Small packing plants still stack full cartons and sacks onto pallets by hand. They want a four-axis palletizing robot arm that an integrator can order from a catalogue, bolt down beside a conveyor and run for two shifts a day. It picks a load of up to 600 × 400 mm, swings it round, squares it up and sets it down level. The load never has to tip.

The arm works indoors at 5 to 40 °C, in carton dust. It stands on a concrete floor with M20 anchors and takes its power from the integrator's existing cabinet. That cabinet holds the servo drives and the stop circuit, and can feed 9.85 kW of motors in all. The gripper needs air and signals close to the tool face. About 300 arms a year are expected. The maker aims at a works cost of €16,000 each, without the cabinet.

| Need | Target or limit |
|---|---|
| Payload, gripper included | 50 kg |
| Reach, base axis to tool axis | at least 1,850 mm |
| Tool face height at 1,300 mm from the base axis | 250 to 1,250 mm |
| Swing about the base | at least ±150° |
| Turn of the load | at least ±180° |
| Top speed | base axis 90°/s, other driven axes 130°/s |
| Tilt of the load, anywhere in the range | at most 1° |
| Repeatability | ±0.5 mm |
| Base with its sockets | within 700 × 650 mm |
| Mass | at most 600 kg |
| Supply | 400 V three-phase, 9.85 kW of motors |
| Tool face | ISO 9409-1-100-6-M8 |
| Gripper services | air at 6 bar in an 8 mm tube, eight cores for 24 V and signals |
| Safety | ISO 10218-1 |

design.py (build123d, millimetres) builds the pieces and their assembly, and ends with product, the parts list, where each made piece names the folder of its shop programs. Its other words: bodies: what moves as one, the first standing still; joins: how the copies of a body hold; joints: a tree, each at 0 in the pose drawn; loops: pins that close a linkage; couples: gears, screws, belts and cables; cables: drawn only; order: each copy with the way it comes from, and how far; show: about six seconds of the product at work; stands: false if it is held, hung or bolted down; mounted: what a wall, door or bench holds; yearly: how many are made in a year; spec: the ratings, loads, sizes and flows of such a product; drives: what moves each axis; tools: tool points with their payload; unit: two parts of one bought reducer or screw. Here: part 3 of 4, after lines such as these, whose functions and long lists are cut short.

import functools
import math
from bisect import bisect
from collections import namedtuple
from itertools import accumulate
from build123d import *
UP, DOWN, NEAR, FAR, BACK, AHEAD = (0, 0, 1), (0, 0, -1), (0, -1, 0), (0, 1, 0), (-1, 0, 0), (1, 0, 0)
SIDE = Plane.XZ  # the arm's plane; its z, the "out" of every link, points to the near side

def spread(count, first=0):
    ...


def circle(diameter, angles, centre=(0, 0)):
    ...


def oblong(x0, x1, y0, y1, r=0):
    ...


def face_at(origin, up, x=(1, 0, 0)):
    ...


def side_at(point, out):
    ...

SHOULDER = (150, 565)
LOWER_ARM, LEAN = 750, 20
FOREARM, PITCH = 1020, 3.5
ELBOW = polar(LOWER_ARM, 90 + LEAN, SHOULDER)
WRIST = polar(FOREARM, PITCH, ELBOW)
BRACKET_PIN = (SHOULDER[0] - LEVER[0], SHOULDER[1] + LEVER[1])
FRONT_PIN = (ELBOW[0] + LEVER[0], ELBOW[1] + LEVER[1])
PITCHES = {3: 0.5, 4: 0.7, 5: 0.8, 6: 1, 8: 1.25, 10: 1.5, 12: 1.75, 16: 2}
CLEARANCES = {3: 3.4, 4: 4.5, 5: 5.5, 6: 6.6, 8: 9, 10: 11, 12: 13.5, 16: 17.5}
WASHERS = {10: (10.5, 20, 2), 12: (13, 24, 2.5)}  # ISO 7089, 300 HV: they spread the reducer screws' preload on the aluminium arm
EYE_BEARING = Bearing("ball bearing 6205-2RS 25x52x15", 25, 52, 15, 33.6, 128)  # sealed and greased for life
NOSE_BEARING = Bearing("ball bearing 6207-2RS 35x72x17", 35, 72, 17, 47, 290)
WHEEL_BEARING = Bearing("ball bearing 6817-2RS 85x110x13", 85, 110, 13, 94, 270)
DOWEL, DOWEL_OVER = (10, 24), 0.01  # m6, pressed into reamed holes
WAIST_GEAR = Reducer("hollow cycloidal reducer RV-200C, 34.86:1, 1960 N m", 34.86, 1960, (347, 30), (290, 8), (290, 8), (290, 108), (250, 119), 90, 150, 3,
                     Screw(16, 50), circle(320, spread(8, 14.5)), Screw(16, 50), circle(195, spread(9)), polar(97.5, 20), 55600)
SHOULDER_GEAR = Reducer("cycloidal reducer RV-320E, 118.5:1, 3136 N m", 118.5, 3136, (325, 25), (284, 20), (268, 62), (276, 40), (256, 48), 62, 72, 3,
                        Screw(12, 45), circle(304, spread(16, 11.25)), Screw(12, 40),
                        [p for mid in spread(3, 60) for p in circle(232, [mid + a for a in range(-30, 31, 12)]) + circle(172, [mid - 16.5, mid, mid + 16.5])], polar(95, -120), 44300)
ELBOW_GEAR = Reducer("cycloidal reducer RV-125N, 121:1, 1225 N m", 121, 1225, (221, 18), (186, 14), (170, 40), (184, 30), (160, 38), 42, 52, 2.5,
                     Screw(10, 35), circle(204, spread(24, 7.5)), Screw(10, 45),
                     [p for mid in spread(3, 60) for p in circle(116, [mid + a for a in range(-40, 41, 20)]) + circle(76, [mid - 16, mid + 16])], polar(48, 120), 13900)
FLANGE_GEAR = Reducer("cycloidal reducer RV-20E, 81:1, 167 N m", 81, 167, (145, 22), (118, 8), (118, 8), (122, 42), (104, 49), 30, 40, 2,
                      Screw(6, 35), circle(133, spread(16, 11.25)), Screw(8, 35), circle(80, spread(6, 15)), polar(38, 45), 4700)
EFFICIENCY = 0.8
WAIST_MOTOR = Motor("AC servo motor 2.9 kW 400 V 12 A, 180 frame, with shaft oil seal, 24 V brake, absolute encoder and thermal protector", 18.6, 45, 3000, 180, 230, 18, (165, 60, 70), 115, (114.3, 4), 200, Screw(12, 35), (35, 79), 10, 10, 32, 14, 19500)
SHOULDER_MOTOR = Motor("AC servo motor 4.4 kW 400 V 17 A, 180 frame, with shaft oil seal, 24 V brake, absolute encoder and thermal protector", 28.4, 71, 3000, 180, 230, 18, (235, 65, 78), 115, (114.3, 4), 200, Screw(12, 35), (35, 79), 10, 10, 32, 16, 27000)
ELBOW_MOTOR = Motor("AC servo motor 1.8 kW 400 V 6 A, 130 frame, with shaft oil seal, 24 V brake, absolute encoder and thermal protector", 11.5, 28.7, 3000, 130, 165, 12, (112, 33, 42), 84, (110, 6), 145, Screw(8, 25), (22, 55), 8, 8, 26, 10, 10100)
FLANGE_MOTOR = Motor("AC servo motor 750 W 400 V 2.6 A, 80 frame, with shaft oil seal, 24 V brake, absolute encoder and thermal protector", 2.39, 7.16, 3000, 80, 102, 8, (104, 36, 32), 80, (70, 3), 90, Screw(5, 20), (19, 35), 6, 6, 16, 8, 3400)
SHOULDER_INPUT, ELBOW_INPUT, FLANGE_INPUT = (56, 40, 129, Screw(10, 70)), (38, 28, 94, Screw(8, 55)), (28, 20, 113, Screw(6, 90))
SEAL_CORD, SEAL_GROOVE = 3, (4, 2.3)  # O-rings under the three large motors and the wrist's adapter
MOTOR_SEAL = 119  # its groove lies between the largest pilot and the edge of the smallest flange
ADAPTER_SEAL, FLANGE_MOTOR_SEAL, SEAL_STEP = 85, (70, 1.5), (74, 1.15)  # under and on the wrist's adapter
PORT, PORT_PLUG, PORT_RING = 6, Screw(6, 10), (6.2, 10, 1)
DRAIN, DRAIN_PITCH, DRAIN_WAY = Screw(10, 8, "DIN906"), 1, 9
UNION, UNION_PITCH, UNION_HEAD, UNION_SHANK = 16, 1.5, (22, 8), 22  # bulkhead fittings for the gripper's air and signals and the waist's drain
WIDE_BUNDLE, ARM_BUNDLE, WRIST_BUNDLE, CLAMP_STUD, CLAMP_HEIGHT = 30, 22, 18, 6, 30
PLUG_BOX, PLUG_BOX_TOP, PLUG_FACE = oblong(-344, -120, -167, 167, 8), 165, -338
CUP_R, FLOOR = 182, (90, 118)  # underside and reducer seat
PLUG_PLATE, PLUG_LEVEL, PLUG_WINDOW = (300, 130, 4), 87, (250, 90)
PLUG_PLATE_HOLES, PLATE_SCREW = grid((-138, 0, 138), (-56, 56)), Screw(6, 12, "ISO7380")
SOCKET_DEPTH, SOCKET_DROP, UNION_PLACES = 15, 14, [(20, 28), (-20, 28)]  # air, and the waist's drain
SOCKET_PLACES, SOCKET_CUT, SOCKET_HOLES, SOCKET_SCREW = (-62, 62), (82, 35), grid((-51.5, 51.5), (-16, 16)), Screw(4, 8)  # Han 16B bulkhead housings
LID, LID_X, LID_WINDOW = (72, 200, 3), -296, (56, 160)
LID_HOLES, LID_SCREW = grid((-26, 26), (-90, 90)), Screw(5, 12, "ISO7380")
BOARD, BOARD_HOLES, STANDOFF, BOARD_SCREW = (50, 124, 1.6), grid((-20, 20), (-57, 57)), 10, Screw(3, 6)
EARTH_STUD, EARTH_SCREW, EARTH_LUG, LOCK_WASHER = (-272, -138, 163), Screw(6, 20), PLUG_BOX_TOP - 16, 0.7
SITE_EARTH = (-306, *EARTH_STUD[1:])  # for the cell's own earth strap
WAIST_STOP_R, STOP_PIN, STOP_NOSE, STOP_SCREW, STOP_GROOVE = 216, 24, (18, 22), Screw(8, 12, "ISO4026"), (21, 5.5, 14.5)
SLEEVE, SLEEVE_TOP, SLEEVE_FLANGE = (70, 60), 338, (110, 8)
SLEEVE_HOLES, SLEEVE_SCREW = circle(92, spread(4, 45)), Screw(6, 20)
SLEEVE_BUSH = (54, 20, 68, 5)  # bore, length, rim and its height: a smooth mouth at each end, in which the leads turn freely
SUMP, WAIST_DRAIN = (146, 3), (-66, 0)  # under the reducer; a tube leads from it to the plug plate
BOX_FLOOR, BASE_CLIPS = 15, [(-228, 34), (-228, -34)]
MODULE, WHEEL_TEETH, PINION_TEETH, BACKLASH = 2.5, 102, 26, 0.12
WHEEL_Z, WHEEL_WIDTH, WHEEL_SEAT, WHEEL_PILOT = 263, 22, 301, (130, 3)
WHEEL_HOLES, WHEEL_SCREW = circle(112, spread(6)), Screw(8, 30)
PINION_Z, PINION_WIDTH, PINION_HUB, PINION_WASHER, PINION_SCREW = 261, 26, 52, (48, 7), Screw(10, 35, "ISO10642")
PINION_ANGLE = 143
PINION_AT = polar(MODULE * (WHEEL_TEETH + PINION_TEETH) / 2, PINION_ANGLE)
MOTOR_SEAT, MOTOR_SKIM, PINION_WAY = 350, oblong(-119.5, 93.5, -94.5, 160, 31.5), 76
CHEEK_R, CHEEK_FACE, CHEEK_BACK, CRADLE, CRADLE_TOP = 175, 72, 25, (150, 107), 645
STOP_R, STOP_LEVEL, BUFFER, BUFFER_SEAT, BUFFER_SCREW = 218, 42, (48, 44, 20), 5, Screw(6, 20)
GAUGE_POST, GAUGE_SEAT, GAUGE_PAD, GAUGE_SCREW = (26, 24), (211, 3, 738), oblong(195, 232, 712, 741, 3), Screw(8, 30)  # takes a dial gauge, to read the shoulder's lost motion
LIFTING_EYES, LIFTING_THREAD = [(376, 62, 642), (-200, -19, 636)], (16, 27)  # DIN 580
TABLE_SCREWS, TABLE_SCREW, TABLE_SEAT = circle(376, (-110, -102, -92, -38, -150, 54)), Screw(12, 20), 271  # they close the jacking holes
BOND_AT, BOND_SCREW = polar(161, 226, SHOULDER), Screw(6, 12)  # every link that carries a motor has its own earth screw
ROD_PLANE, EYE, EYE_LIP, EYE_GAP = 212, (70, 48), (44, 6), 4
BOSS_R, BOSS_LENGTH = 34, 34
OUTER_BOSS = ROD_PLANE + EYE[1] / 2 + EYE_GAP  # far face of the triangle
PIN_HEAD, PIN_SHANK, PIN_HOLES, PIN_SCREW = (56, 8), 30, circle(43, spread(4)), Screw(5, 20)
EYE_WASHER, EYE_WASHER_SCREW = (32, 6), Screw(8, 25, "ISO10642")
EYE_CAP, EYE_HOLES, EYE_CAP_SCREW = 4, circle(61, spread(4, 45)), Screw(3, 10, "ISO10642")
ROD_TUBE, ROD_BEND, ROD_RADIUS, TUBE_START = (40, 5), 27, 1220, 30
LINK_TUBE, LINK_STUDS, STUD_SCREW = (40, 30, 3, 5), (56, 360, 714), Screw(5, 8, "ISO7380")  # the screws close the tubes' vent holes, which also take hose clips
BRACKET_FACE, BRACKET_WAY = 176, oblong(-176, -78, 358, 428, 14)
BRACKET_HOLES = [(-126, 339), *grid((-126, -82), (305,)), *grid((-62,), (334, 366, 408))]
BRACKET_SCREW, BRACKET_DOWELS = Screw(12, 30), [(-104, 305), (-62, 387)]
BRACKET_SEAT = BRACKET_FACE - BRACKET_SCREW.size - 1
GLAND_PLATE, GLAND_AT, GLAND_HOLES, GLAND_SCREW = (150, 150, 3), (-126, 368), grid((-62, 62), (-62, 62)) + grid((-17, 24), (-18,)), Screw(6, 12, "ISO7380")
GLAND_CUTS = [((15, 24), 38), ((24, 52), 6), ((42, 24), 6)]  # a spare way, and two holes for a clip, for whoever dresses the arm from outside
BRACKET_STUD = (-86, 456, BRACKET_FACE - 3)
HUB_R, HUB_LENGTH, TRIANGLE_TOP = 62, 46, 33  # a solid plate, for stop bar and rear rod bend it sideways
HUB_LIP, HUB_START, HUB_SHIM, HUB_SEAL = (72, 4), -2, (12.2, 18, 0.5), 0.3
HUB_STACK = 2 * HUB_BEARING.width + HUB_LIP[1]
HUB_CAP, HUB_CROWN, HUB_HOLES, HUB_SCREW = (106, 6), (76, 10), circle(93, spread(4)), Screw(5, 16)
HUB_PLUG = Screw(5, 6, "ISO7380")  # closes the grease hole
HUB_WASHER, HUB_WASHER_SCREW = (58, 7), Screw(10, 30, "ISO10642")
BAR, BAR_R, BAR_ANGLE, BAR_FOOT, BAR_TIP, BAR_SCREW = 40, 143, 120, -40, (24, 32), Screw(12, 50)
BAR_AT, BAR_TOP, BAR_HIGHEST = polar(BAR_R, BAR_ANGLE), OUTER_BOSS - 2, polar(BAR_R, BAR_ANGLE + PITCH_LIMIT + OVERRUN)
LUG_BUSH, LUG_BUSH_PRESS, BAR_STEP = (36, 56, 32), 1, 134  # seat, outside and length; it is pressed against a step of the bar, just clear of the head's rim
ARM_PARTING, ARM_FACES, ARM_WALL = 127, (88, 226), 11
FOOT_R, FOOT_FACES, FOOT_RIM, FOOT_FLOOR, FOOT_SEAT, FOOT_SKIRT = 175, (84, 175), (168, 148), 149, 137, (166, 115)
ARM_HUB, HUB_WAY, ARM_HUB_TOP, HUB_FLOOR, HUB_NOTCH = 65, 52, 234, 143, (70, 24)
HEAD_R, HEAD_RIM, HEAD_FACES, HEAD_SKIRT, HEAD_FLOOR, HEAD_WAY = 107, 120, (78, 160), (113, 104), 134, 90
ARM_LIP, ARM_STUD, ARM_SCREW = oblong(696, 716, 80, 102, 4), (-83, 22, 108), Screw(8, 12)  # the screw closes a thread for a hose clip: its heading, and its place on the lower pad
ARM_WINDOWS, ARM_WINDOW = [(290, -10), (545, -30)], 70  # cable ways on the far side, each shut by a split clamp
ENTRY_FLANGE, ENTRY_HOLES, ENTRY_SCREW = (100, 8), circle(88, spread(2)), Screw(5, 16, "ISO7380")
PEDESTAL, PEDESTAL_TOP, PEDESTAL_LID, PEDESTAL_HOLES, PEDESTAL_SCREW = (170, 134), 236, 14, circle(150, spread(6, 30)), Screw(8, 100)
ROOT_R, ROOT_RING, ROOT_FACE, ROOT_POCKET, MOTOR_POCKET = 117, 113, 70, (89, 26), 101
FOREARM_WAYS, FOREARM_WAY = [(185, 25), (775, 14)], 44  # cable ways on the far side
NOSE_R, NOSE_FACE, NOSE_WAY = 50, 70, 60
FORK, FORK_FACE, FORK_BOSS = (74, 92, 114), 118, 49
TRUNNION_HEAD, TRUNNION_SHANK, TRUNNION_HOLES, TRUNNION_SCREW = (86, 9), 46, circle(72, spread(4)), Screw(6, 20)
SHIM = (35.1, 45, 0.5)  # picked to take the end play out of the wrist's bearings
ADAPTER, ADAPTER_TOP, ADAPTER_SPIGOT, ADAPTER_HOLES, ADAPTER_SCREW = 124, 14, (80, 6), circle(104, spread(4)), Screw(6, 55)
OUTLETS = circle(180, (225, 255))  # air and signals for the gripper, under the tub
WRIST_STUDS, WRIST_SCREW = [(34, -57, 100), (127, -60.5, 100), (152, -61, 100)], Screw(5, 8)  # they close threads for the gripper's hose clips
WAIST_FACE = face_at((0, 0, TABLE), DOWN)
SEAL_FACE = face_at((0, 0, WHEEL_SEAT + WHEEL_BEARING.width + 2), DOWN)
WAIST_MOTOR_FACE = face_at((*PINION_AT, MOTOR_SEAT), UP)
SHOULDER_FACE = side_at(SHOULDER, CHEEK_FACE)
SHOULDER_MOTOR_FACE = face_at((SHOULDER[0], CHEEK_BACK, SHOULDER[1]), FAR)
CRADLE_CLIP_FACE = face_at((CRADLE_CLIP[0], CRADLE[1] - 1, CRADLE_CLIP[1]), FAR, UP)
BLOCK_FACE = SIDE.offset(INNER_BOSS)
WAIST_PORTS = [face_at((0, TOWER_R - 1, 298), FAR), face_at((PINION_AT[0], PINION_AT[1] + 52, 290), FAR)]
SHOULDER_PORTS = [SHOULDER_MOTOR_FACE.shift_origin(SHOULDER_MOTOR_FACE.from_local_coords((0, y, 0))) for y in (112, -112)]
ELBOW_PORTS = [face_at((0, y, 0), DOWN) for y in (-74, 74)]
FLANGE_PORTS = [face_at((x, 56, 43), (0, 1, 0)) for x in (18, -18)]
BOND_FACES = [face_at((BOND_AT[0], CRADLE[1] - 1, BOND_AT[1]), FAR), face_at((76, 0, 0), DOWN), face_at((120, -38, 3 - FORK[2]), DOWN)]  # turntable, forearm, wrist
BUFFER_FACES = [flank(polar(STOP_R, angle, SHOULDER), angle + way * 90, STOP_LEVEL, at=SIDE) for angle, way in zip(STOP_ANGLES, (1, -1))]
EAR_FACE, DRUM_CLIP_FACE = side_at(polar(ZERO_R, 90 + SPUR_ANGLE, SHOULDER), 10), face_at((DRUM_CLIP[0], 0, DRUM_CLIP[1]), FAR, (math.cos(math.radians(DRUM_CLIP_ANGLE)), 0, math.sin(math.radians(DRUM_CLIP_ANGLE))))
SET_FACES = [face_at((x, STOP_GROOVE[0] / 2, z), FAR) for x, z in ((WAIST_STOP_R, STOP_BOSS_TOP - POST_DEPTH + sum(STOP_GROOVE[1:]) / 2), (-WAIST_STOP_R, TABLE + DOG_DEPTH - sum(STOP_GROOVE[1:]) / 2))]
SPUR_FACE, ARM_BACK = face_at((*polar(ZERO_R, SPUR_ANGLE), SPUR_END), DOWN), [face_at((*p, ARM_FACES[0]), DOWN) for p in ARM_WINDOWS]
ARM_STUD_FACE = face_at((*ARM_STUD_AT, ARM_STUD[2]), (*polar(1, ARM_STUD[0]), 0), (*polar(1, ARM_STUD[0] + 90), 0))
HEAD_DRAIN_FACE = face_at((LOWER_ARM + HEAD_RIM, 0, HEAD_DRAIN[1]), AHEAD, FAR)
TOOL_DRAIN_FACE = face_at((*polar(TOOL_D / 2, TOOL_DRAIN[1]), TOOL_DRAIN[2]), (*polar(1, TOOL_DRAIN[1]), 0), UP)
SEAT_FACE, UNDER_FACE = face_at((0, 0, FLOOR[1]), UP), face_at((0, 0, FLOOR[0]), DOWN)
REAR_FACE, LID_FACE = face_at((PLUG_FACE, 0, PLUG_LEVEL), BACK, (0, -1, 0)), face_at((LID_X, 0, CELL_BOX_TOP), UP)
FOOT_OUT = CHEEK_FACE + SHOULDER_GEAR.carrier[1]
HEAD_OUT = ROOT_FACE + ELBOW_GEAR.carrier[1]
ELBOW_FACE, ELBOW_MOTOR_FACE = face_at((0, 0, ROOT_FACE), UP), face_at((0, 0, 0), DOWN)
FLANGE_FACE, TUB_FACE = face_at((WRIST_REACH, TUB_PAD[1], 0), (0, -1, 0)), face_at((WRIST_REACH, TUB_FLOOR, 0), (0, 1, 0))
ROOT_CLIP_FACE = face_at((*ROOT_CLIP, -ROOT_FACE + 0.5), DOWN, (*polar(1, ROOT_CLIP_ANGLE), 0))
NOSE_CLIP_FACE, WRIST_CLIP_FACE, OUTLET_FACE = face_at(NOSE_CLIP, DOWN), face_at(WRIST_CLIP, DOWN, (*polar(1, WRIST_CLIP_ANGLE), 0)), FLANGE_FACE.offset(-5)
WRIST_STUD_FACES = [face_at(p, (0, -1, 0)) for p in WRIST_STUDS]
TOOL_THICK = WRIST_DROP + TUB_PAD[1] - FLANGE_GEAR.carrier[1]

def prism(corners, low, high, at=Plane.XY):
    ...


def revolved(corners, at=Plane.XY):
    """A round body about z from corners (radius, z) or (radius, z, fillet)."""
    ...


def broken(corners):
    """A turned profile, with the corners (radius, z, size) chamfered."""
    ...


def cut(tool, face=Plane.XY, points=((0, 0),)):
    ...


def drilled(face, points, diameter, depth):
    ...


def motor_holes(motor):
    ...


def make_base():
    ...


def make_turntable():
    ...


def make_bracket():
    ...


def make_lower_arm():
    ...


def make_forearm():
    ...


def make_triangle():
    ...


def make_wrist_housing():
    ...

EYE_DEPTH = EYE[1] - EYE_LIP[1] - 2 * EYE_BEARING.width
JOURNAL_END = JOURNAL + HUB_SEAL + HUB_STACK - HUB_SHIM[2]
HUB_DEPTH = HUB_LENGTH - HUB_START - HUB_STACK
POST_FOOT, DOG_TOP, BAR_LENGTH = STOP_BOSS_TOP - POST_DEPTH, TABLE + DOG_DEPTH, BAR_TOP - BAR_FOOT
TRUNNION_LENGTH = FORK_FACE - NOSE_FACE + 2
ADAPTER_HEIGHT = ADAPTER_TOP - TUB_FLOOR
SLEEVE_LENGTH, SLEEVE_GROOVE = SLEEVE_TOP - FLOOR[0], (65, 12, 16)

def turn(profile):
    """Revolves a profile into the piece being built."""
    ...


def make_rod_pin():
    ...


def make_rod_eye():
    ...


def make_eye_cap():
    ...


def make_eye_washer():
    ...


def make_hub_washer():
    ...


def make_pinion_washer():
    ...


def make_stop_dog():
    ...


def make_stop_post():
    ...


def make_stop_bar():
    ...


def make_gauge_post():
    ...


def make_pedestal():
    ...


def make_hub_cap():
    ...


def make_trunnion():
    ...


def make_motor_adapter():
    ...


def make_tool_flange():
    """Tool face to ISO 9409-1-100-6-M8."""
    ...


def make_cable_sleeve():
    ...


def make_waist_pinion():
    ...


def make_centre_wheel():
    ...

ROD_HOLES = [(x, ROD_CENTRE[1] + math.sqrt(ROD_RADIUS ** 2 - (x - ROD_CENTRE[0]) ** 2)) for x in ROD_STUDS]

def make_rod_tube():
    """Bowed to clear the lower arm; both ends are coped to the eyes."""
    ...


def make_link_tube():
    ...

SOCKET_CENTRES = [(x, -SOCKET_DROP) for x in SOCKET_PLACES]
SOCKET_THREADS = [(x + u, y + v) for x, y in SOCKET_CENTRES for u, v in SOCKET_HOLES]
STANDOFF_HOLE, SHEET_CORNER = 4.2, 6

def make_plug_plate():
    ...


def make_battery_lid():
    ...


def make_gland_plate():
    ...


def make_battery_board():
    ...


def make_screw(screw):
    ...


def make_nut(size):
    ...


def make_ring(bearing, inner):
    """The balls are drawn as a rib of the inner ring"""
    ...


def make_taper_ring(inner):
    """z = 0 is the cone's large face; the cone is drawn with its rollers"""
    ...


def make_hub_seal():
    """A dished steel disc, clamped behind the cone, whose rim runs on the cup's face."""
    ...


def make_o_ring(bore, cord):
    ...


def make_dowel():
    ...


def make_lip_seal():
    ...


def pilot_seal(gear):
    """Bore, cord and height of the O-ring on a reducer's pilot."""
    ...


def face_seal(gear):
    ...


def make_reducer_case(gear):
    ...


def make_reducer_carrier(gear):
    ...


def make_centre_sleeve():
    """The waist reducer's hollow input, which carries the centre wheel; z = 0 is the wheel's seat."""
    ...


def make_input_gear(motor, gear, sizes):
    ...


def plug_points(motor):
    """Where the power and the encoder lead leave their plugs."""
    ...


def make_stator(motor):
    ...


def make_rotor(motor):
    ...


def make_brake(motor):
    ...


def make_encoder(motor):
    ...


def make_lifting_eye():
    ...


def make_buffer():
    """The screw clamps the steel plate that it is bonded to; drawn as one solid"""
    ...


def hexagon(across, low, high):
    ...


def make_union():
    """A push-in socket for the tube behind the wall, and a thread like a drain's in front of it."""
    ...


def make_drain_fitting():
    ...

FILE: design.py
def make_tool_socket():
    with BuildPart() as socket:
        turn(broken([(0, -10), (UNION / 2, -10, 0.6), (UNION / 2, 0), (7.5, 0), (7.5, 14, 0.5), (5.5, 14), (5.5, 6), (4, 6), (4, 13), (0, 13)]))
        hexagon(20, 0, 4)
    return socket.part


def make_nipple():
    with BuildPart() as nipple:
        turn([(0, -6), (PORT / 2, -6), (PORT / 2, 4), (2.2, 6), (3.25, 9, 1.5), (2, 11.5), (0, 11.5)])
        add(prism(circle(9, spread(6)), 0, 3.5))
    return nipple.part


def make_blind_grommet():
    r, sheet = GLAND_CUTS[0][1] / 2, GLAND_PLATE[2]
    with BuildPart() as grommet:
        turn([(0, -2), (r + 0.8, -2), (r + 0.8, 0), (r, 0), (r, sheet), (r + 1.5, sheet), (r + 1, sheet + 1.5), (0, sheet + 1.5)])
    return grommet.part


def make_cable_clamp(bore):
    """The ring opens to take the leads; drawn shut and in one piece"""
    foot = CLAMP_HEIGHT - bore / 2 - 2
    with BuildPart() as clamp:
        turn([(0, -10), (CLAMP_STUD / 2, -10), (CLAMP_STUD / 2, 0), (6, 0), (6, foot), (0, foot)])
        add(revolved(oblong(bore / 2, bore / 2 + 4, -8, 8, 1), face_at((0, 0, CLAMP_HEIGHT), AHEAD, FAR)))
    return clamp.part


def make_entry_clamp():
    """Two halves that snap shut on a rubber insert round the leads; drawn in one piece"""
    (outside, thick), r = ENTRY_FLANGE, ARM_BUNDLE / 2
    with BuildPart() as clamp:
        turn([(r, -ARM_WALL, 3), (ARM_WINDOW / 2 - 1.5, -ARM_WALL), (ARM_WINDOW / 2 - 1.5, 0), (outside / 2, 0), (outside / 2, thick, 1), (r, thick, 3)])
        drilled(Plane.XY.offset(thick), ENTRY_HOLES, CLEARANCES[ENTRY_SCREW.size], thick)
    return clamp.part


def make_grommet(hole, wall, bore):
    """A rubber bush round the leads; z = 0 is the wall's inner face. Drawn without its slit"""
    with BuildPart() as grommet:
        turn(broken([(bore / 2, -2, 1), (hole / 2 + 0.3, -2, 1), (hole / 2 + 0.3, wall + 3, 1), (bore / 2, wall + 3, 1)]))
    return grommet.part


def make_sleeve_bush():
    bore, length, rim, height = SLEEVE_BUSH
    r = SLEEVE[1] / 2 + 0.04
    with BuildPart() as bush:
        turn([(bore / 2, -length, 1), (r, -length, 1), (r, 0), (rim / 2, 0), (rim / 2, height, 1), (bore / 2, height, height)])
    return bush.part


def make_flat_ring(bore, outside, thick):
    with BuildPart() as ring:
        turn(oblong(bore / 2, outside / 2, 0, thick))
    return ring.part


def make_lock_washer():
    r = EARTH_SCREW.size / 2
    with BuildPart() as washer:
        turn(oblong(r + 0.2, r + 2.5, 0, LOCK_WASHER))
        add([Rot(0, 0, a) * prism(oblong(r + 1.3, r + 3, -0.5, 0.5), 0, LOCK_WASHER) for a in spread(12)], mode=Mode.SUBTRACT)
    return washer.part


def make_socket():
    with BuildPart() as socket:
        add(prism(oblong(-56.5, 56.5, -21.5, 21.5, 4), 0, 4))
        add(prism(oblong(-46.5, 46.5, -21.5, 21.5, 4), 4, 27))
        add(prism(oblong(-40, 40, -16.5, 16.5, 3), -SOCKET_DEPTH, 0))
        cut(prism(oblong(-42, 42, -17.5, 17.5, 2), 15, 27))
        drilled(Plane.XY.offset(4), SOCKET_HOLES, CLEARANCES[SOCKET_SCREW.size], 4)
    return socket.part


def make_standoff():
    with BuildPart() as standoff:
        turn(oblong(BOARD_SCREW.size / 2, STANDOFF_HOLE / 2, 0, STANDOFF))
    return standoff.part


# ================================================================ where everything stands
def link_place(origin, angle, out=0):
    return side_at(origin, out).location * Rot(0, 0, angle)


def along(place, z, x=0, y=0):
    return place * Pos(x, y, z)


def over(place, z, points):
    return [along(place, z, *p) for p in points]


def under(place, z, points):
    return [along(place, z, *p) * FLIP for p in points]


FLIP = Rot(180, 0, 0)
WORLD = Location()
AT_ARM, AT_FOREARM, AT_WRIST = link_place(SHOULDER, 90 + LEAN), link_place(ELBOW, PITCH), link_place(WRIST, 0)
AT_HEAD = along(AT_ARM, 0, LOWER_ARM)
AT_TRIANGLE, AT_BRACKET = link_place(ELBOW, 0, OUTER_BOSS), SIDE.location
AT_ROD, AT_LINK = link_place(BRACKET_PIN, 90 + LEAN, ROD_PLANE), link_place(FRONT_PIN, PITCH, ROD_PLANE)
# The four rod pivots (bracket, triangle's rear, triangle's front, wrist); z runs from the eye's lip to its cap.
AT_EYES = [along(AT_ROD, -EYE[1] / 2), along(AT_ROD, EYE[1] / 2, LOWER_ARM) * FLIP, along(AT_LINK, EYE[1] / 2) * FLIP, along(AT_LINK, -EYE[1] / 2, FOREARM)]
AT_PINS = [along(eye * Rot(0, 0, turned), -EYE_GAP - BOSS_LENGTH) for eye, turned in zip(AT_EYES, (-90 - LEAN, 90 + LEAN, PITCH, -PITCH))]
AT_EYE_BEARINGS = [along(eye, EYE_LIP[1] + k * EYE_BEARING.width) for eye in AT_EYES for k in (0, 1)]
AT_HUB_BEARINGS = [along(AT_TRIANGLE, HUB_START), along(AT_TRIANGLE, HUB_START + HUB_STACK) * FLIP]
AT_NOSE_BEARINGS = [along(along(AT_FOREARM, 0, FOREARM) * turned, NOSE_FACE - 2 - NOSE_BEARING.width) for turned in (WORLD, FLIP)]
AT_TRUNNIONS = [along(AT_WRIST * turned, FORK_FACE) for turned in (WORLD, FLIP)]
AT_WHEEL = Pos(0, 0, WHEEL_Z) * Rot(0, 0, PINION_ANGLE)
AT_PINION = Pos(*PINION_AT, PINION_Z) * Rot(0, 0, PINION_ANGLE + 180 + 180 / PINION_TEETH)
AT_ADAPTER = AT_WRIST * TUB_FACE.location
AT_WAIST_GEAR, AT_SHOULDER_GEAR = WAIST_FACE.location, SHOULDER_FACE.location
AT_ELBOW_GEAR, AT_FLANGE_GEAR = AT_FOREARM * ELBOW_FACE.location, AT_WRIST * FLANGE_FACE.location
AT_SHOULDER_CARRIER, AT_ELBOW_CARRIER = along(AT_ARM, CHEEK_FACE), along(AT_HEAD, ROOT_FACE)
AT_WAIST_MOTOR = WAIST_MOTOR_FACE.location * Rot(0, 0, 90) * FLIP
AT_WAIST_ROTOR = along(AT_PINION, MOTOR_SEAT - PINION_Z) * FLIP
AT_SHOULDER_MOTOR = SHOULDER_MOTOR_FACE.location * Rot(0, 0, 180) * FLIP
AT_ELBOW_MOTOR = AT_FOREARM
AT_FLANGE_MOTOR = along(AT_ADAPTER, ADAPTER_HEIGHT) * Rot(0, 0, 90) * FLIP
AT_TOOL = along(AT_FLANGE_GEAR, FLANGE_GEAR.carrier[1])
AT_BOARD = along(LID_FACE.location, LID[2] - STANDOFF) * FLIP
AT_GLAND = along(AT_BRACKET, BRACKET_FACE, *GLAND_AT)
AT_BAR, AT_ENTRIES = along(AT_FOREARM, BAR_FOOT, *BAR_AT), [AT_ARM * face.location for face in ARM_BACK]
AT_EARTH = Pos(*EARTH_STUD[:2], EARTH_LUG + 3) * FLIP
AT_NIPPLES, AT_PLUGS = ([link * ports[k].location for link, ports in ((WORLD, WAIST_PORTS), (WORLD, SHOULDER_PORTS), (AT_FOREARM, ELBOW_PORTS), (AT_ADAPTER, FLANGE_PORTS))] for k in (0, 1))
AT_BONDS = [link * face.location for link, face in zip((WORLD, AT_FOREARM, AT_WRIST), BOND_FACES)] + [Pos(*SITE_EARTH)]
AT_SOCKETS = over(REAR_FACE.location, PLUG_PLATE[2], SOCKET_CENTRES)
AT_OUTLETS = over(AT_WRIST * OUTLET_FACE.location, 0, OUTLETS)
AT_UNIONS, AT_DRAIN_FITTING = over(REAR_FACE.location, PLUG_PLATE[2], UNION_PLACES) + AT_OUTLETS[:1], along(UNDER_FACE.location, 0, *WAIST_DRAIN)
AT_DRAINS = [along(AT_UNIONS[1], UNION_HEAD[1]), along(AT_ARM, HUB_FLOOR), along(AT_ARM * HEAD_DRAIN_FACE.location, -0.5), along(AT_TOOL * TOOL_DRAIN_FACE.location, -0.5)]
AT_WIDE_CLAMPS = [Pos(*BASE_CLIPS[0], BOX_FLOOR), CRADLE_CLIP_FACE.location]
AT_ARM_CLAMPS = [Pos(*BASE_CLIPS[1], BOX_FLOOR), DRUM_CLIP_FACE.location, AT_FOREARM * ROOT_CLIP_FACE.location]
AT_WRIST_CLAMPS = [AT_FOREARM * NOSE_CLIP_FACE.location, AT_WRIST * WRIST_CLIP_FACE.location]
AT_SHOULDER_WASHERS, AT_ELBOW_WASHERS = over(AT_ARM, FOOT_SEAT, SHOULDER_GEAR.out_holes), over(AT_HEAD, HEAD_FLOOR, ELBOW_GEAR.out_holes)
SHOULDER_WASHER, ELBOW_WASHER = WASHERS[SHOULDER_GEAR.out_screw.size], WASHERS[ELBOW_GEAR.out_screw.size]
CARRIERS = [(WAIST_GEAR, AT_WAIST_GEAR), (SHOULDER_GEAR, AT_SHOULDER_CARRIER), (ELBOW_GEAR, AT_ELBOW_CARRIER), (FLANGE_GEAR, AT_FLANGE_GEAR)]
AT_DOWELS = [along(place, gear.carrier[1] - DOWEL[1] / 2, *gear.dowel) for gear, place in CARRIERS] + over(BLOCK_FACE.location, -DOWEL[1] / 2, BRACKET_DOWELS)


def case_screws(gear, place):
    return gear.case_screw, over(place, gear.flange[1], gear.case_holes)


def out_screws(gear, place, grip):
    return gear.out_screw, over(place, gear.carrier[1] + grip, gear.out_holes)


def motor_screws(motor, place):
    return motor.screw, under(place, -motor.flange, motor_holes(motor))


SCREWS = {
    "Waist case screw": case_screws(WAIST_GEAR, AT_WAIST_GEAR),
    "Waist output screw": out_screws(WAIST_GEAR, AT_WAIST_GEAR, FLOOR[1] - FLOOR[0]),
    "Waist motor screw": motor_screws(WAIST_MOTOR, AT_WAIST_MOTOR),
    "Wheel screw": (WHEEL_SCREW, over(AT_WHEEL, WHEEL_WIDTH, WHEEL_HOLES)),
    "Pinion screw": (PINION_SCREW, [along(AT_PINION * FLIP, PINION_WASHER[1])]),
    "Sleeve screw": (SLEEVE_SCREW, over(UNDER_FACE.location, SLEEVE_FLANGE[1], SLEEVE_HOLES)),
    "Shoulder case screw": case_screws(SHOULDER_GEAR, AT_SHOULDER_GEAR),
    "Shoulder output screw": out_screws(SHOULDER_GEAR, AT_SHOULDER_CARRIER, FOOT_SEAT - FOOT_OUT + SHOULDER_WASHER[2]),
    "Shoulder motor screw": motor_screws(SHOULDER_MOTOR, AT_SHOULDER_MOTOR),
    "Shoulder input screw": (SHOULDER_INPUT[3], [along(AT_SHOULDER_MOTOR, SHOULDER_INPUT[2])]),
    "Elbow case screw": case_screws(ELBOW_GEAR, AT_ELBOW_GEAR),
    "Elbow output screw": out_screws(ELBOW_GEAR, AT_ELBOW_CARRIER, HEAD_FLOOR - HEAD_OUT + ELBOW_WASHER[2]),
    "Elbow motor screw": motor_screws(ELBOW_MOTOR, AT_ELBOW_MOTOR),
    "Elbow input screw": (ELBOW_INPUT[3], [along(AT_ELBOW_MOTOR, ELBOW_INPUT[2])]),
    "Flange case screw": case_screws(FLANGE_GEAR, AT_FLANGE_GEAR),
    "Flange output screw": out_screws(FLANGE_GEAR, AT_FLANGE_GEAR, TOOL_THICK - 10),
    "Flange motor screw": motor_screws(FLANGE_MOTOR, AT_FLANGE_MOTOR),
    "Flange input screw": (FLANGE_INPUT[3], [along(AT_FLANGE_MOTOR, FLANGE_INPUT[2])]),
    "Adapter screw": (ADAPTER_SCREW, over(AT_ADAPTER, ADAPTER_HEIGHT - 7, ADAPTER_HOLES)),
    "Trunnion screw": (TRUNNION_SCREW, [p for place in AT_TRUNNIONS for p in over(place, TRUNNION_HEAD[1], TRUNNION_HOLES)]),
    "Pedestal screw": (PEDESTAL_SCREW, over(AT_HEAD, PEDESTAL_TOP - 16, PEDESTAL_HOLES)),
    "Hub washer screw": (HUB_WASHER_SCREW, [along(AT_HEAD, OUTER_BOSS + HUB_LENGTH - HUB_DEPTH + HUB_WASHER[1])]),
    "Hub cap screw": (HUB_SCREW, over(AT_TRIANGLE, HUB_LENGTH + HUB_CAP[1], HUB_HOLES)),
    "Hub grease screw": (HUB_PLUG, [along(AT_TRIANGLE, HUB_LENGTH + HUB_CROWN[1])]),
    "Pin screw": (PIN_SCREW, [p for place in AT_PINS for p in under(place, -PIN_HEAD[1], PIN_HOLES)]),
    "Eye washer screw": (EYE_WASHER_SCREW, [along(eye, EYE[1] - EYE_DEPTH + EYE_WASHER[1]) for eye in AT_EYES]),
    "Eye cap screw": (EYE_CAP_SCREW, [p for eye in AT_EYES for p in over(eye, EYE[1] + EYE_CAP, EYE_HOLES)]),
    "Link screw": (STUD_SCREW, over(AT_LINK, LINK_TUBE[1] / 2, [(x, 0) for x in LINK_STUDS])),
    "Rod screw": (STUD_SCREW, over(AT_ROD, ROD_TUBE[0] / 2, ROD_HOLES) + [AT_BRACKET * Pos(*BRACKET_STUD)]),
    "Arm screw": (ARM_SCREW, [AT_ARM * ARM_STUD_FACE.location]),
    "Wrist screw": (WRIST_SCREW, [AT_WRIST * face.location for face in WRIST_STUD_FACES]),
    "Arm clamp screw": (ENTRY_SCREW, [p for place in AT_ENTRIES for p in over(place, ENTRY_FLANGE[1], ENTRY_HOLES)]),
    "Bracket screw": (BRACKET_SCREW, over(AT_BRACKET, BRACKET_SEAT, BRACKET_HOLES)),
    "Gland plate screw": (GLAND_SCREW, over(AT_GLAND, GLAND_PLATE[2], GLAND_HOLES)),
    "Dog screw": (STOP_SCREW, [along(face.location, STOP_SCREW.length) for face in SET_FACES]),
    "Stop bar screw": (BAR_SCREW, [along(AT_FOREARM, -ROOT_FACE, *BAR_AT) * FLIP]),
    "Buffer screw": (BUFFER_SCREW, [along(face.location, BUFFER_SEAT) for face in BUFFER_FACES]),
    "Table screw": (TABLE_SCREW, over(WORLD, TABLE_SEAT, TABLE_SCREWS)),
    "Vent screw": (PORT_PLUG, [along(place, PORT_RING[2]) for place in AT_PLUGS]),
    "Drain screw": (DRAIN, AT_DRAINS),
    "Link earth screw": (BOND_SCREW, [along(place, LOCK_WASHER) for place in AT_BONDS]),
    "Gauge screw": (GAUGE_SCREW, [along(Pos(*GAUGE_SEAT), GAUGE_POST[1] - GAUGE_SCREW.size)]),
    "Earth screw": (EARTH_SCREW, [Pos(*EARTH_STUD)]),
    "Plug plate screw": (PLATE_SCREW, over(REAR_FACE.location, PLUG_PLATE[2], PLUG_PLATE_HOLES)),
    "Socket screw": (SOCKET_SCREW, over(REAR_FACE.location, PLUG_PLATE[2] + 4, SOCKET_THREADS)),
    "Lid screw": (LID_SCREW, over(LID_FACE.location, LID[2], LID_HOLES)),
    "Board screw": (BOARD_SCREW, over(AT_BOARD, BOARD[2], BOARD_HOLES)),
}
GROOVED = SEAL_CORD / 2 - SEAL_GROOVE[1]
O_RINGS = {  # bore, cord, places
    **{f"{name} case seal": (*pilot_seal(gear)[:2], [along(place, pilot_seal(gear)[2])]) for name, (gear, place) in zip(("Waist", "Shoulder", "Elbow", "Flange"), CARRIERS)},
    **{f"{name} output seal": (*face_seal(gear)[:2], [along(place, face_seal(gear)[2])]) for name, (gear, place) in zip(("Waist", "Shoulder", "Elbow", "Flange"), CARRIERS)},
    "Motor seal": (MOTOR_SEAL, SEAL_CORD, [along(place, -GROOVED) for place in (AT_WAIST_MOTOR, AT_SHOULDER_MOTOR, AT_ELBOW_MOTOR)]),
    "Adapter seal": (ADAPTER_SEAL, SEAL_CORD, [along(AT_ADAPTER, GROOVED)]),
    "Flange motor seal": (*FLANGE_MOTOR_SEAL, [along(AT_ADAPTER, ADAPTER_HEIGHT - SEAL_STEP[1] + FLANGE_MOTOR_SEAL[1] / 2)]),
    "Sleeve seal": (SLEEVE_GROOVE[0], SEAL_CORD, [Pos(0, 0, FLOOR[0] + sum(SLEEVE_GROOVE[1:]) / 2)]),
}


def placed(part, places):
    return [place * part for place in places]


def screws(name):
    return placed(make_screw(SCREWS[name][0]), SCREWS[name][1])


def o_rings(name):
    return placed(make_o_ring(*O_RINGS[name][:2]), O_RINGS[name][2])


if __name__ == "__main__":
    assembly = Compound(children=[
        WORLD * make_base(),  # Base-1
        WORLD * make_turntable(),  # Turntable-1
        AT_BRACKET * make_bracket(),  # Levelling bracket-1
        AT_ARM * make_lower_arm(),  # Lower arm-1
        AT_FOREARM * make_forearm(),  # Forearm-1
        AT_TRIANGLE * make_triangle(),  # Triangle-1
        AT_WRIST * make_wrist_housing(),  # Wrist housing-1
        AT_ROD * make_rod_tube(),  # Rod tube-1
        AT_LINK * make_link_tube(),  # Link tube-1
        *placed(make_rod_eye(), AT_EYES),  # Rod eye
        *placed(make_rod_pin(), AT_PINS),  # Rod pin
        *placed(make_eye_washer(), [along(eye, EYE[1] - EYE_DEPTH) for eye in AT_EYES]),  # Eye washer
        *placed(make_eye_cap(), [along(eye, EYE[1]) for eye in AT_EYES]),  # Eye cap
        along(AT_HEAD, HEAD_FLOOR) * make_pedestal(),  # Pedestal-1
        along(AT_HEAD, OUTER_BOSS + HUB_LENGTH - HUB_DEPTH) * make_hub_washer(),  # Hub washer-1
        along(AT_TRIANGLE, HUB_LENGTH) * make_hub_cap(),  # Hub cap-1
        *placed(make_trunnion(), AT_TRUNNIONS),  # Trunnion
        AT_ADAPTER * make_motor_adapter(),  # Motor adapter-1
        AT_TOOL * make_tool_flange(),  # Tool flange-1
        Pos(0, 0, FLOOR[0]) * make_cable_sleeve(),  # Cable sleeve-1
        AT_WHEEL * make_centre_wheel(),  # Centre wheel-1
        AT_PINION * make_waist_pinion(),  # Waist pinion-1
        AT_PINION * FLIP * make_pinion_washer(),  # Pinion washer-1
        Pos(-WAIST_STOP_R, 0, DOG_TOP) * FLIP * make_stop_dog(),  # Stop dog-1
        Pos(WAIST_STOP_R, 0, POST_FOOT) * make_stop_post(),  # Stop post-1
        AT_BAR * make_stop_bar(),  # Stop bar-1
        Pos(*GAUGE_SEAT) * make_gauge_post(),  # Gauge post-1
        REAR_FACE.location * make_plug_plate(),  # Plug plate-1
        LID_FACE.location * make_battery_lid(),  # Battery lid-1
        AT_GLAND * make_gland_plate(),  # Gland plate-1
        AT_BOARD * make_battery_board(),  # Battery board-1
        AT_WAIST_GEAR * make_reducer_case(WAIST_GEAR),  # Waist reducer case-1
        AT_WAIST_GEAR * make_reducer_carrier(WAIST_GEAR),  # Waist reducer carrier-1
        along(AT_WHEEL, WHEEL_PILOT[1]) * make_centre_sleeve(),  # Waist reducer input-1
        AT_SHOULDER_GEAR * make_reducer_case(SHOULDER_GEAR),  # Shoulder reducer case-1
        AT_SHOULDER_CARRIER * make_reducer_carrier(SHOULDER_GEAR),  # Shoulder reducer carrier-1
        AT_SHOULDER_MOTOR * make_input_gear(SHOULDER_MOTOR, SHOULDER_GEAR, SHOULDER_INPUT),  # Shoulder reducer input-1
        AT_ELBOW_GEAR * make_reducer_case(ELBOW_GEAR),  # Elbow reducer case-1
        AT_ELBOW_CARRIER * make_reducer_carrier(ELBOW_GEAR),  # Elbow reducer carrier-1
        AT_ELBOW_MOTOR * make_input_gear(ELBOW_MOTOR, ELBOW_GEAR, ELBOW_INPUT),  # Elbow reducer input-1
        AT_FLANGE_GEAR * make_reducer_case(FLANGE_GEAR),  # Flange reducer case-1
        AT_FLANGE_GEAR * make_reducer_carrier(FLANGE_GEAR),  # Flange reducer carrier-1
        AT_FLANGE_MOTOR * make_input_gear(FLANGE_MOTOR, FLANGE_GEAR, FLANGE_INPUT),  # Flange reducer input-1
        AT_WAIST_MOTOR * make_stator(WAIST_MOTOR),  # Waist stator-1
        AT_WAIST_ROTOR * make_rotor(WAIST_MOTOR),  # Waist rotor-1
        AT_WAIST_MOTOR * make_brake(WAIST_MOTOR),  # Waist brake-1
        AT_WAIST_MOTOR * make_encoder(WAIST_MOTOR),  # Waist encoder-1
        AT_SHOULDER_MOTOR * make_stator(SHOULDER_MOTOR),  # Shoulder stator-1
        AT_SHOULDER_MOTOR * make_rotor(SHOULDER_MOTOR),  # Shoulder rotor-1
        AT_SHOULDER_MOTOR * make_brake(SHOULDER_MOTOR),  # Shoulder brake-1
        AT_SHOULDER_MOTOR * make_encoder(SHOULDER_MOTOR),  # Shoulder encoder-1
        AT_ELBOW_MOTOR * make_stator(ELBOW_MOTOR),  # Elbow stator-1
        AT_ELBOW_MOTOR * make_rotor(ELBOW_MOTOR),  # Elbow rotor-1
        AT_ELBOW_MOTOR * make_brake(ELBOW_MOTOR),  # Elbow brake-1
        AT_ELBOW_MOTOR * make_encoder(ELBOW_MOTOR),  # Elbow encoder-1
        AT_FLANGE_MOTOR * make_stator(FLANGE_MOTOR),  # Flange stator-1
        AT_FLANGE_MOTOR * make_rotor(FLANGE_MOTOR),  # Flange rotor-1
        AT_FLANGE_MOTOR * make_brake(FLANGE_MOTOR),  # Flange brake-1
        AT_FLANGE_MOTOR * make_encoder(FLANGE_MOTOR),  # Flange encoder-1
        *placed(make_ring(EYE_BEARING, True), AT_EYE_BEARINGS),  # Eye bearing inner
        *placed(make_ring(EYE_BEARING, False), AT_EYE_BEARINGS),  # Eye bearing outer
        *placed(make_taper_ring(True), AT_HUB_BEARINGS),  # Hub bearing inner
        *placed(make_taper_ring(False), AT_HUB_BEARINGS),  # Hub bearing outer
        AT_HUB_BEARINGS[0] * make_hub_seal(),  # Hub seal-1
        along(AT_HEAD, HEAD_FLOOR + JOURNAL_END) * make_flat_ring(*HUB_SHIM),  # Hub shim-1
        *placed(make_flat_ring(*SHOULDER_WASHER), AT_SHOULDER_WASHERS),  # Shoulder washer
        *placed(make_flat_ring(*ELBOW_WASHER), AT_ELBOW_WASHERS),  # Elbow washer
        *placed(make_ring(NOSE_BEARING, True), AT_NOSE_BEARINGS),  # Nose bearing inner
        *placed(make_ring(NOSE_BEARING, False), AT_NOSE_BEARINGS),  # Nose bearing outer
        Pos(0, 0, WHEEL_SEAT) * make_ring(WHEEL_BEARING, True),  # Wheel bearing inner-1
        Pos(0, 0, WHEEL_SEAT) * make_ring(WHEEL_BEARING, False),  # Wheel bearing outer-1
        Pos(SEAL_FACE.origin) * make_lip_seal(),  # Lip seal-1
        *placed(make_dowel(), AT_DOWELS),  # Dowel
        *placed(make_lifting_eye(), [Pos(*eye) * Rot(0, 0, 40) for eye in LIFTING_EYES]),  # Lifting eye
        *placed(make_buffer(), [face.location for face in BUFFER_FACES]),  # Stop buffer
        along(AT_BAR, BAR_LENGTH - BAR_TIP[1]) * make_flat_ring(BAR_TIP[0] - 0.4, BAR, BAR_TIP[1]),  # Stop bar buffer-1
        along(AT_BAR, BAR_STEP - BAR_FOOT) * make_flat_ring(LUG_BUSH[0] - LUG_BUSH_PRESS, *LUG_BUSH[1:]),  # Elbow stop buffer-1
        *placed(make_nipple(), AT_NIPPLES),  # Grease nipple
        *placed(make_flat_ring(*PORT_RING), AT_PLUGS),  # Vent ring
        AT_DRAIN_FITTING * make_drain_fitting(),  # Drain fitting-1
        *placed(make_union(), AT_UNIONS),  # Bulkhead union
        AT_OUTLETS[1] * make_tool_socket(),  # Tool socket-1
        *placed(make_flat_ring(*SHIM), [along(place, -TRUNNION_LENGTH) for place in AT_TRUNNIONS]),  # Trunnion shim
        along(AT_GLAND, 0, *GLAND_CUTS[0][0]) * make_blind_grommet(),  # Blind grommet-1
        *placed(make_cable_clamp(WIDE_BUNDLE), AT_WIDE_CLAMPS),  # Wide cable clamp

        *placed(make_cable_clamp(ARM_BUNDLE), AT_ARM_CLAMPS),  # Cable clamp
        *placed(make_cable_clamp(WRIST_BUNDLE), AT_WRIST_CLAMPS),  # Small cable clamp
        *placed(make_entry_clamp(), AT_ENTRIES),  # Arm cable clamp
        *placed(make_grommet(FOREARM_WAY, 9, WRIST_BUNDLE), under(AT_FOREARM, -33, FOREARM_WAYS)),  # Forearm grommet
        *placed(make_sleeve_bush(), [Pos(0, 0, FLOOR[0] - SLEEVE_FLANGE[1]) * FLIP, Pos(0, 0, SLEEVE_TOP)]),  # Sleeve cable grommet
        *placed(make_lock_washer(), [*AT_BONDS, AT_EARTH]),  # Earth lock washer
        along(AT_EARTH, LOCK_WASHER) * make_nut(EARTH_SCREW.size),  # Earth nut-1
        AT_SOCKETS[0] * make_socket(),  # Power socket-1
        AT_SOCKETS[1] * make_socket(),  # Signal socket-1
        *placed(make_standoff(), under(LID_FACE.location, LID[2], BOARD_HOLES)),  # Standoff
        *o_rings("Waist case seal"),  # Waist case seal
        *o_rings("Shoulder case seal"),  # Shoulder case seal
        *o_rings("Elbow case seal"),  # Elbow case seal
        *o_rings("Flange case seal"),  # Flange case seal
        *o_rings("Waist output seal"),  # Waist output seal
        *o_rings("Shoulder output seal"),  # Shoulder output seal
        *o_rings("Elbow output seal"),  # Elbow output seal
        *o_rings("Flange output seal"),  # Flange output seal
        *o_rings("Motor seal"),  # Motor seal
        *o_rings("Adapter seal"),  # Adapter seal
        *o_rings("Flange motor seal"),  # Flange motor seal
        *o_rings("Sleeve seal"),  # Sleeve seal
        *screws("Waist case screw"),  # Waist case screw
        *screws("Waist output screw"),  # Waist output screw
        *screws("Waist motor screw"),  # Waist motor screw
        *screws("Wheel screw"),  # Wheel screw
        *screws("Pinion screw"),  # Pinion screw
        *screws("Sleeve screw"),  # Sleeve screw
        *screws("Shoulder case screw"),  # Shoulder case screw
        *screws("Shoulder output screw"),  # Shoulder output screw
        *screws("Shoulder motor screw"),  # Shoulder motor screw
        *screws("Shoulder input screw"),  # Shoulder input screw
        *screws("Elbow case screw"),  # Elbow case screw
        *screws("Elbow output screw"),  # Elbow output screw
        *screws("Elbow motor screw"),  # Elbow motor screw
        *screws("Elbow input screw"),  # Elbow input screw
        *screws("Flange case screw"),  # Flange case screw
        *screws("Flange output screw"),  # Flange output screw
        *screws("Flange motor screw"),  # Flange motor screw
        *screws("Flange input screw"),  # Flange input screw
        *screws("Adapter screw"),  # Adapter screw
        *screws("Trunnion screw"),  # Trunnion screw
        *screws("Pedestal screw"),  # Pedestal screw
        *screws("Hub washer screw"),  # Hub washer screw
        *screws("Hub cap screw"),  # Hub cap screw
        *screws("Hub grease screw"),  # Hub grease screw
        *screws("Pin screw"),  # Pin screw
        *screws("Eye washer screw"),  # Eye washer screw
        *screws("Eye cap screw"),  # Eye cap screw
        *screws("Link screw"),  # Link screw
        *screws("Rod screw"),  # Rod screw
        *screws("Arm screw"),  # Arm screw
        *screws("Wrist screw"),  # Wrist screw
        *screws("Arm clamp screw"),  # Arm clamp screw
        *screws("Bracket screw"),  # Bracket screw
        *screws("Gland plate screw"),  # Gland plate screw
        *screws("Dog screw"),  # Dog screw
        *screws("Stop bar screw"),  # Stop bar screw
        *screws("Buffer screw"),  # Buffer screw
        *screws("Table screw"),  # Table screw
        *screws("Vent screw"),  # Vent screw
        *screws("Drain screw"),  # Drain screw
        *screws("Link earth screw"),  # Link earth screw
        *screws("Gauge screw"),  # Gauge screw
        *screws("Earth screw"),  # Earth screw
        *screws("Plug plate screw"),  # Plug plate screw
        *screws("Socket screw"),  # Socket screw
        *screws("Lid screw"),  # Lid screw
        *screws("Board screw"),  # Board screw
    ])


# ================================================================ the product
def xyz(place, x=0, y=0, z=0):
    return [round(v, 3) for v in (place * Pos(x, y, z)).position]


def way_of(place, x=0, y=0, z=1):
    return [round(v, 6) for v in (place * Pos(x, y, z)).position - place.position]


def some(name, *numbers):
    return [f"{name}-{k}" for k in numbers]


def every(*names):
    return [f"{name}-{k + 1}" for name in names for k in range(len(SCREWS[name][1]) if name in SCREWS else 1)]


def four(name, k):
    """The k-th set of four screws."""
    return some(name, *range(4 * k - 3, 4 * k + 1))


def made(folder, material, finish):
    return {"folder": folder, "material": material, "finish": finish}


def thread(size, start, end, male=False, pitch=None):
    return {"male": male, "d": size, "pitch": pitch or PITCHES[size], "from": list(start), "to": list(end)}


def stud(size, length, pitch=None):
    return thread(size, (0, 0, 0), (0, 0, -length), True, pitch)


def clamp_piece(bore):
    return {"bought": f"cable clamp {bore}, rubber-lined, with M{CLAMP_STUD} stud", "material": "steel", "finish": "black plastic", "grams": 20 + bore, "threads": [stud(CLAMP_STUD, 10)]}


def motor_pieces(name, motor):
    tip = thread(motor.tip, (0, 0, motor.shaft[1]), (0, 0, motor.shaft[1] - (25 if motor.tip > 6 else 16)))
    shares = {"stator": 0.6, "rotor": 0.22, "brake": 0.15, "encoder": 0.03}
    return {f"{name} {part}": {"bought": motor.name, "finish": "steel" if part == "rotor" else BLACK, "material": "steel", "grams": round(motor.grams * share), **({"threads": [tip]} if part == "rotor" else {})}
            for part, share in shares.items()}


def reducer_pieces(name, gear):
    out = gear.carrier[1]
    threads = {"carrier": [thread(gear.out_screw.size, (*p, out), (*p, out - 26)) for p in gear.out_holes],
               "input": [thread(WHEEL_SCREW.size, (*p, 0), (*p, -15)) for p in WHEEL_HOLES] if gear is WAIST_GEAR else []}
    return {f"{name} reducer {part}": {"bought": gear.name, "finish": "blackened steel" if part == "case" else "steel", "material": "steel", "grams": round(gear.grams * share), "threads": threads.get(part, [])}
            for part, share in {"case": 0.26, "carrier": 0.71, "input": 0.03}.items()}


def bearing_pieces(name, bearing, inner=0.35):
    return {f"{name} bearing {ring}": {"bought": bearing.name, "finish": "steel", "material": "steel", "grams": round(bearing.grams * share)} for ring, share in (("inner", inner), ("outer", 1 - inner))}


def motor_copies(name):
    return every(f"{name} stator", f"{name} brake", f"{name} encoder")


def pivot_pin(k):
    return [f"Rod pin-{k}", f"Eye washer-{k}", f"Eye washer screw-{k}", *four("Pin screw", k), *some("Eye bearing inner", 2 * k - 1, 2 * k)]


def pivot_eye(k):
    return [f"Rod eye-{k}", f"Eye cap-{k}", *four("Eye cap screw", k), *some("Eye bearing outer", 2 * k - 1, 2 * k)]


def washers(name):
    return some(f"{name} washer", *range(1, len(SCREWS[f"{name} output screw"][1]) + 1))


def ports(k):
    return [f"Grease nipple-{k}", f"Vent ring-{k}", f"Vent screw-{k}"]


def bond(k):
    return [f"Earth lock washer-{k}", f"Link earth screw-{k}"]


def hinge(name, on, moves, at, axis, **more):
    return {"name": name, "type": "hinge", "on": on, "moves": moves, "at": at, "axis": list(axis), **more}


def drive(joint, name, motor, gear, speed, first_stage=1):
    """Torque is the motor's through the gearing, capped at what the reducer bears; speed is the controller's limit, within the motor's.
    With the full load at full reach, shoulder and elbow touch it only for part of a stroke, in their motors' intermittent range."""
    gain, speed = gear.ratio * first_stage * EFFICIENCY, min(speed, int(6 * motor.rpm / gear.ratio / first_stage))
    return {"joint": joint, "by": [f"{name} stator-1", f"{name} rotor-1"], "rated": int(min(motor.rated * gain, gear.rated)), "peak": int(min(motor.peak * gain, 2.5 * gear.rated)), "speed": speed, "brake": True}


def put(copies, way, travel):
    return {"put": every(copies) if isinstance(copies, str) else copies, "from": list(way), "travel": travel}


def screw_in(name, copies=None, travel=25):
    """Screws go in along their own axis."""
    screw, places = SCREWS[name]
    copies = copies or every(name)
    return put(copies, way_of(places[int(copies[0].rpartition("-")[2]) - 1]), screw.length + travel)


def group(name, *steps):
    return {"group": name, "steps": [s for step in steps for s in (step if isinstance(step, list) else [step])]}


def rings(name, k):
    return [f"{name} bearing inner-{k}", f"{name} bearing outer-{k}"]


def reducer_steps(name, k, out, parts=("case", "carrier")):
    return [{"put": every(*(f"{name} reducer {p}" for p in parts))}, put(f"{name} case seal", [-v for v in out], 70), put(f"{name} output seal", out, 10), put([f"Dowel-{k}"], out, 20)]


def motor_steps(name, out):
    """The input gear is keyed and screwed to the shaft on the bench."""
    return group(f"{name.lower()} motor", {"put": motor_copies(name) + every(f"{name} rotor")}, put(f"{name} reducer input", out, 90), screw_in(f"{name} input screw"))


def rod_steps(name, tube, eyes, heading):
    ways = (list(-v for v in heading), heading)
    return group(name, {"put": every(tube)}, *(put([f"Rod eye-{k}"], way, 50) for k, way in zip(eyes, ways)),
                 *(put(rings("Eye", n), way_of(AT_EYES[k - 1]), 50) for k in eyes for n in (2 * k - 1, 2 * k)))


def pin_steps(k):
    out = way_of(AT_EYES[k - 1])
    return [put([f"Rod pin-{k}"], [-v for v in out], 80), screw_in("Pin screw", four("Pin screw", k)), put([f"Eye washer-{k}"], out, 20),
            screw_in("Eye washer screw", [f"Eye washer screw-{k}"]), put([f"Eye cap-{k}"], out, 20), screw_in("Eye cap screw", four("Eye cap screw", k))]


def port_steps(k):
    nipple, ring, plug_screw = ports(k)
    return [put([nipple], way_of(AT_NIPPLES[k - 1]), 20), put([ring], way_of(AT_PLUGS[k - 1]), 15), screw_in("Vent screw", [plug_screw])]


def bond_steps(k):
    washer, screw = bond(k)
    return [put([washer], way_of(AT_BONDS[k - 1]), 15), screw_in("Link earth screw", [screw])]


def washer_steps(name):
    """In five rounds, for neighbours lie close."""
    return [put(washers(name)[k::5], NEAR, 110) for k in range(5)] + [screw_in(f"{name} output screw")]


def buffer_steps(k):
    return [put([f"Stop buffer-{k}"], way_of(BUFFER_FACES[k - 1].location), 30), screw_in("Buffer screw", [f"Buffer screw-{k}"])]


def trunnion_steps(k):
    out = way_of(AT_TRUNNIONS[k - 1])
    return [group(f"trunnion {k}", {"put": [f"Trunnion-{k}"]}, put([f"Trunnion shim-{k}"], [-v for v in out], 25)), put([f"@trunnion {k}"], out, 80), screw_in("Trunnion screw", four("Trunnion screw", k))]


def run(body, *stations, at=WORLD):
    """Stations (point, heading) of a cable on one body, given in the frame at."""
    return [(body, Vector(xyz(at, *point)), Vector(way_of(at, *heading)).normalized()) for point, heading in stations]


def beside(spine, offset):
    """The same stations for one lead of a bundle: its offset is carried along without twist."""
    offset, out, last = Vector(offset), [], spine[0][2]
    for body, point, heading in spine:
        if (hinge_line := last.cross(heading)).length > 1e-6:
            offset = offset.rotate(Axis((0, 0, 0), hinge_line), last.get_angle(heading))
        out.append((body, point + offset, heading))
        last = heading
    return out


def lead(diameter, *runs, finish="black rubber"):
    return {"d": diameter, "finish": finish, "through": [[body, [round(v, 2) for v in point], [round(v, 4) for v in heading]] for stations in runs for body, point, heading in stations]}


def to_plug(body, motor, place, k):
    return run(body, (plug_points(motor)[k], BACK), at=place)


def clamped(body, clamp):
    return run(body, *(((x, 0, CLAMP_HEIGHT), AHEAD) for x in (-8, 8)), at=clamp)


def up_the_sleeve(clamp, lane):
    """From a clamp in the plug box round a slack bow under the reducer, and loose up the sleeve."""
    side, level = math.copysign(BOW, lane), SLEEVE_ENTRY - BOW
    return (clamped("base", clamp) + run("base", ((-95, lane + 1.55 * side, level + 6), (1, side / 115, -0.05)), ((BOW, lane + 2 * side, level), AHEAD), ((2 * BOW, lane + side, level), (0, -side, 0)),
                                         ((BOW, lane, level), BACK), ((0, lane, SLEEVE_ENTRY), UP)) + run("turntable", ((0, lane, SLEEVE_TOP + 6), UP)))


def from_socket(pin, row):
    return run("base", ((SOCKET_BACK, pin, PLUG_LEVEL - SOCKET_DROP + row), AHEAD))


def from_earth_screw(apart):
    x, y, _ = EARTH_STUD
    return run("base", ((x + apart, y + 5, EARTH_LUG), (0, 1, -0.5)), ((x + apart, y + 45, 96), (0, 0.5, -1)))


def at_bond(body, k, side, way):
    """A lead's ring terminal under an earth screw."""
    return run(body, ((5 * side[0], 5 * side[1], 3), (way * side[0], way * side[1], way * side[2])), at=AT_BONDS[k - 1])


def in_wide(name):
    return beside(WIDE_SPINE, (0, *WIDE_PACK[name]))


def in_arm(name):
    return beside(ARM_SPINE, (0, *ARM_PACK[name]))


def in_wrist(name):
    return beside(WRIST_SPINE, (WRIST_PACK[name][0], 0, WRIST_PACK[name][1]))


def to_wrist(name):
    """Up the lower arm, past the elbow's motor and along the forearm."""
    return beside(ARM_SPINE + PAST_MOTOR, (0, *ARM_PACK[name])) + in_wrist(name)


SOCKET_BACK, BOW, SLEEVE_ENTRY = PLUG_FACE - PLUG_PLATE[2] + SOCKET_DEPTH, 66, 92
# Where each lead lies in its bundle. All are torsion-rated robot cable, for 180 degrees a metre, and run in a braided sleeve from clamp to clamp
WIDE_PACK = {"waist": (-8, 0), "shoulder": (7, 0), "waist encoder": (-2, -10.5), "shoulder encoder": (-2, 10.5), "earth": (4, 11.5)}
ARM_PACK = {"elbow": (2.6, -5.4), "elbow encoder": (-5.4, -5.8), "flange": (6.5, 2.7), "flange encoder": (-2, 7.7), "earth": (3.5, 8.3), "air": (-6.9, 1), "tool": (-0.1, 1.9)}
WRIST_PACK = {"flange": (-2.4, 4.4), "flange encoder": (-3, -4.3), "earth": (-6.1, -0.4), "air": (3.9, -3.1), "tool": (4.6, 3.9)}
# Nothing grips the two bundles between their clamps in the base and on the turntable: the waist's 175 degrees twist 1.1 m of the one and 1.4 m of the other
WIDE_SPINE = up_the_sleeve(AT_WIDE_CLAMPS[0], 11.5) + run("turntable", ((4, 72, 408), FAR)) + clamped("turntable", AT_WIDE_CLAMPS[1])
# The arm's bundle goes behind the shoulder drum, and crosses shoulder and elbow each in a slack loop between two clamps
ARM_SPINE = (up_the_sleeve(AT_ARM_CLAMPS[0], -15.5)
             + run("turntable", ((-26, -38, 430), (-0.35, -0.36, 1)), ((-47, -57, 545), UP), ((-44, -57, 640), (0.1, 0, 1)), ((-12, -12, 698), (0.6, 0.75, 0.25)), ((52, 30, 716), (1, 0.1, 0.35)))
             + clamped("turntable", AT_ARM_CLAMPS[1])
             + run("lower arm", ((-16, 36, 938), (-0.9, 0.3, 0.25)), ((-82, 88, 888), (0.1, 0.15, -1)), ((6, 34, 832), (0.7, -0.7, 0)))
             + run("lower arm", ((*ARM_WINDOWS[0], 76), UP), ((*ARM_WINDOWS[0], 104), UP), ((ARM_WINDOWS[0][0] + 55, ARM_WINDOWS[0][1], 159), AHEAD),
                   ((ARM_WINDOWS[1][0] - 55, ARM_WINDOWS[1][1], 159), AHEAD), ((*ARM_WINDOWS[1], 104), DOWN), ((*ARM_WINDOWS[1], 76), DOWN), at=AT_ARM)
             + run("forearm", ((10, -226, -24), (-0.9, -0.1, -0.4)), ((-86, -176, -80), (0, 1, -0.4)), at=AT_FOREARM) + clamped("forearm", AT_ARM_CLAMPS[2]))
PAST_MOTOR = run("forearm", ((44, -86, -96), (0.85, 0.53, 0.1)), ((132, -12, -88), (0.75, 0.62, -0.1)), at=AT_FOREARM)
